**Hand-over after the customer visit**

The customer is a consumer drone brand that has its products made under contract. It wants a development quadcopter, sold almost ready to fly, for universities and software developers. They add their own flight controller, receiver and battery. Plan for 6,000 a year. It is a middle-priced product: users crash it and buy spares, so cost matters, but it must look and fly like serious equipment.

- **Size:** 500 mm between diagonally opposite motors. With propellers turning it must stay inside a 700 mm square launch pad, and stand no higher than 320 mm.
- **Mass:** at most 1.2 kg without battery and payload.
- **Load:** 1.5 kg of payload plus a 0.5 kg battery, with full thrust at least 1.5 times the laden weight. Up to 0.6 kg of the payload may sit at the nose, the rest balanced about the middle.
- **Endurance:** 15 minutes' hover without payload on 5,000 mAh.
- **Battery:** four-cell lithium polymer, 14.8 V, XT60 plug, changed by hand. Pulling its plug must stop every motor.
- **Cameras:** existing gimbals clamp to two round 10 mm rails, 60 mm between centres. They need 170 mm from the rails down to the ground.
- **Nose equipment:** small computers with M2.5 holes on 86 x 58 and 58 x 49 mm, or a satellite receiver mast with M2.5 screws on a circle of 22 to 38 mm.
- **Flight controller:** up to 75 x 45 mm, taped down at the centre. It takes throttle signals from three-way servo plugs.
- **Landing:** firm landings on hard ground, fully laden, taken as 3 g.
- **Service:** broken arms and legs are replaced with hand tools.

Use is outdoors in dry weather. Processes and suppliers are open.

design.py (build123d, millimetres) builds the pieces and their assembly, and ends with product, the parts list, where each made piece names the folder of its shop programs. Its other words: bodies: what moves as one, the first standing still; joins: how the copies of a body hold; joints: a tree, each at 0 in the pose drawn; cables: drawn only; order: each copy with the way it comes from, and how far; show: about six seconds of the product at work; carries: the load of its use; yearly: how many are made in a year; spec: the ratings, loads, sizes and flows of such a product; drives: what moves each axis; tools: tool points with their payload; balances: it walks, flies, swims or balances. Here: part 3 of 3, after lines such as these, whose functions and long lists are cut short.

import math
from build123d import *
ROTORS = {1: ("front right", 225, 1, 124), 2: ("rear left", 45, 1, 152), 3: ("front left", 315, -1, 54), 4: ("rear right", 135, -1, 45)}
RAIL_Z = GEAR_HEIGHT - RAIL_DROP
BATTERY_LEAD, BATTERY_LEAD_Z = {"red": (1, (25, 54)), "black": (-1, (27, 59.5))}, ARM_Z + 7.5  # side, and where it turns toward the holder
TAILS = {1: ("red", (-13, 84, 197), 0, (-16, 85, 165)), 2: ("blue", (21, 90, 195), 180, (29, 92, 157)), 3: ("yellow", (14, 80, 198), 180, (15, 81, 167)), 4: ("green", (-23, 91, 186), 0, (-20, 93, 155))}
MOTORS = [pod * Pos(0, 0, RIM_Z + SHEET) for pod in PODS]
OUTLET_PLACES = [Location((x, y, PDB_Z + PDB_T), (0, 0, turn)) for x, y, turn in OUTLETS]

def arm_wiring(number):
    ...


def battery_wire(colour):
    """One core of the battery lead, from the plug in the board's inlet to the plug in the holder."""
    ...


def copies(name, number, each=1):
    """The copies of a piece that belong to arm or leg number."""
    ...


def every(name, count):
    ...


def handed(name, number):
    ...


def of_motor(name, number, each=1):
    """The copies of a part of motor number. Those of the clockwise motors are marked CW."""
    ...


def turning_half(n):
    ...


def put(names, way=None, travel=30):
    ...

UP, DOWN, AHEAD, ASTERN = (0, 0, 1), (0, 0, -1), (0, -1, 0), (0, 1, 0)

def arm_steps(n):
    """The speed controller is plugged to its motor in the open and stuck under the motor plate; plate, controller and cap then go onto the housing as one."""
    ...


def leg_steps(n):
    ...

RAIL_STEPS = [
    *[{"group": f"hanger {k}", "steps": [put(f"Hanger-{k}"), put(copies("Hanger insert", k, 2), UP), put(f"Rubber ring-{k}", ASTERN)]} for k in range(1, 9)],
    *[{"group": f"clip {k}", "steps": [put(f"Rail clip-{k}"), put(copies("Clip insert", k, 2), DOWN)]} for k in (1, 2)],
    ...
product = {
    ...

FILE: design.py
    "bodies": {"frame": ["Bottom plate-1"], **{f"rotor {n}": turning_half(n) + [handed("Hub nut", n), handed("Propeller", n)] for n in ROTORS}},
    "joins": [
        # the propellers tighten as they are driven; motor and post screws and the plain nuts of the legs go on with threadlocker
        *[[f"Root clamp-{n + half}", f"Arm tube-{n}", "clamp"] for n in ROTORS for half in (0, 4)],
        *[[f"Root clamp-{n + 4}", f"Root clamp-{n}", "snap"] for n in ROTORS],  # the hooks stand clear once the four screws are tight
        *[[f"{shell}-{n}", f"Arm tube-{n}", "clamp"] for n in ROTORS for shell in ("Motor housing", "Clamp cap")],
        *[[handed("Propeller", n), handed("Hub nut", n), "overmould"] for n in ROTORS],
        *[[f"Tee-{n}", f"{name}-{n}", "clamp"] for n in (1, 2) for name in ("Leg tube", "Skid tube")],
        *[[f"Leg socket-{n}", f"Leg tube-{n}", "press"] for n in (1, 2)],
        *[[f"Controller pad-{n}", f"{name}-{n}", "glue"] for n in ROTORS for name in ("Motor plate", "Speed controller")],
        # the knurled inserts are melted in
        *[[insert, f"Leg socket-{n}", "press"] for n in (1, 2) for insert in copies("Insert", n, 4)],
        *[[insert, f"Hanger-{k}", "press"] for k in range(1, 9) for insert in copies("Hanger insert", k, 2)],
        *[[insert, f"Rail clip-{k}", "press"] for k in (1, 2) for insert in copies("Clip insert", k, 2)],
        *[[soft, f"Skid tube-{n}", "press"] for n in (1, 2) for name in ("Skid sleeve", "Skid cap") for soft in copies(name, n, 2)],
        *[[f"Rubber ring-{k}", f"Rail-{1 + (k - 1) // 2 % 2}", "press"] for k in range(1, 9)],
        *[[f"Rubber ring-{k}", f"Hanger-{k}", "snap"] for k in range(1, 9)],
        *[[clip, rail, "press"] for clip in every("Rail clip", 2) for rail in every("Rail", 2)],  # the pack is trimmed by moving it in its straps; the clips slide only where no hanger stands
        *[[strap, "Battery board-1", "tie"] for strap in every("Strap", 2)],  # threaded through two slots and closed by hook and loop
        ["Board film-1", "Bottom plate-1", "glue"],
        ["Top film-1", "Top plate-1", "glue"],
        ["Plug holder-1", "Bottom plate-1", "snap"],
        ["XT60 pack plug-1", "Plug holder-1", "snap"],
        *[[socket, "Distribution board-1", "solder"] for socket in ["XT60 inlet-1"] + every("XT30 socket", 6)],
        # plugged in by hand, and held by the spring of the contacts
        *[[f"XT30 plug-{n}", f"XT30 socket-{n}", "press"] for n in ROTORS],
        *[[plug, f"Speed controller-{n}", "press"] for n in ROTORS for plug in copies("Bullet plug", n, 3)],
        ["XT60 board plug-1", "XT60 inlet-1", "press"],
    ],
    "joints": [{"name": name, "type": "hinge", "on": "frame", "moves": f"rotor {n}", "at": tuple(MOTORS[n - 1].position), "axis": UP} for n, (name, _, _, _) in ROTORS.items()],
    # 920 rpm/V is 0.0104 N m/A: 12 A for good and 17 A at full throttle, at 9,800 rpm under the propeller's load
    "drives": [{"joint": name, "by": of_motor("stator", n) + of_motor("magnet ring", n), "rated": 0.12, "peak": 0.18, "speed": 58800, "brake": False} for n, (name, _, _, _) in ROTORS.items()],
    # The payload is rated with its weight centred between the rotors: with a 0.5 kg pack each then hovers at 7.5 N and 0.10 N m.
    "tools": [{"on": "Rail-1", "at": [0, 0, RAIL_Z], "payload_kg": 1.5}],
    "balances": True,
    # One rail: the user's 4S pack, 14.8 V (16.8 V full), 30 A to hover fully laden and 68 A in bursts. It plugs from below into the XT60 in the holder,
    # in the open under the bottom plate; a red and a black 12 AWG core lead from there to the XT60 inlet of the distribution board.
    # Pulling the pack's plug down out of the holder stops all drives. There is no fuse, which would drop the aircraft; the user's flight controller watches the pack's voltage.
    # Each motor: XT30 outlet, 18 AWG red and black pair (17 A) through the tube, 20 A speed controller in the housing, three 20 AWG phase leads on bullet plugs.
    # Each speed controller: a twisted white and black throttle pair to a servo plug at the rear, for the user's flight controller.
    # The two front outlets are spare. There is no brake, encoder or fan: the controllers sense back-EMF, and the propellers cool the motors.
    "cables": [wire for n in ROTORS for wire in arm_wiring(n)] + [battery_wire(colour) for colour in BATTERY_LEAD],
    "order": [
        *[step for n in ROTORS for step in arm_steps(n)], *leg_steps(1), *leg_steps(2), *RAIL_STEPS,
        {"group": "power board", "steps": [put("Distribution board-1"), put(["XT60 inlet-1"] + every("XT30 socket", 6), UP)]},
        put("Bottom plate-1"), put("Board film-1", UP), put("Plug holder-1", DOWN), put(every("Board screw", 4), DOWN), put(every("Standoff", 4), UP), put("@power board", UP), put(every("Board nut", 4), UP),
        put("XT60 pack plug-1", UP), put("XT60 board plug-1", ASTERN, 12),
        put("@rails", DOWN), put(every("Hanger screw", 8), UP),
        put("@leg 1", DOWN), put("@leg 2", DOWN), put(every("Socket screw", 8), UP),
        # from here on the frame stands on its skids in the assembly fixture, and a rest under each motor housing holds its arm level until the sixteen nuts are tight
        *[put(f"@arm {n}", UP) for n in ROTORS],
        # plugs and flags come on the controllers' leads, and pass through the tubes with them
        *[put(f"XT30 plug-{n}", tuple(OUTLET_PLACES[n - 1].y_axis.direction), 12) for n in ROTORS],
        put(every("Servo plug", 4), DOWN), put([f"{colour.capitalize()} flag-1" for colour, _, _, _ in TAILS.values()], ASTERN),
        put("Top plate-1", UP), put(every("Clamp screw", 16), UP, 45), put(every("Flange nut", 16), DOWN, 10), put("Top film-1", UP),
        *[put(f"@propeller {n}", UP) for n in ROTORS],
    ],
    "show": [{"move": {name: hand * turns[n - 1] * 360 for n, (name, _, hand, _) in ROTORS.items()}, "seconds": seconds, "steady": True}
             for turns, seconds in (((1, 1, 1, 1), 1.2), ((5, 5, 5, 5), 1.4), ((7, 7, 9, 9), 1.2), ((9, 11, 11, 13), 1.2), ((10, 12, 12, 14), 1))],
    "carries": [{"on": ["Rail-1", "Rail-2"], "newtons": 15}, {"on": ["Platform board-1"], "newtons": 15}, {"on": ["Battery board-1"], "newtons": 5}],
    "spec": {"grams": 1070, "volts": 14.8, "loads": [{"on": of_motor("base", n)[0], "newtons": 13, "way": UP} for n in ROTORS]},
}
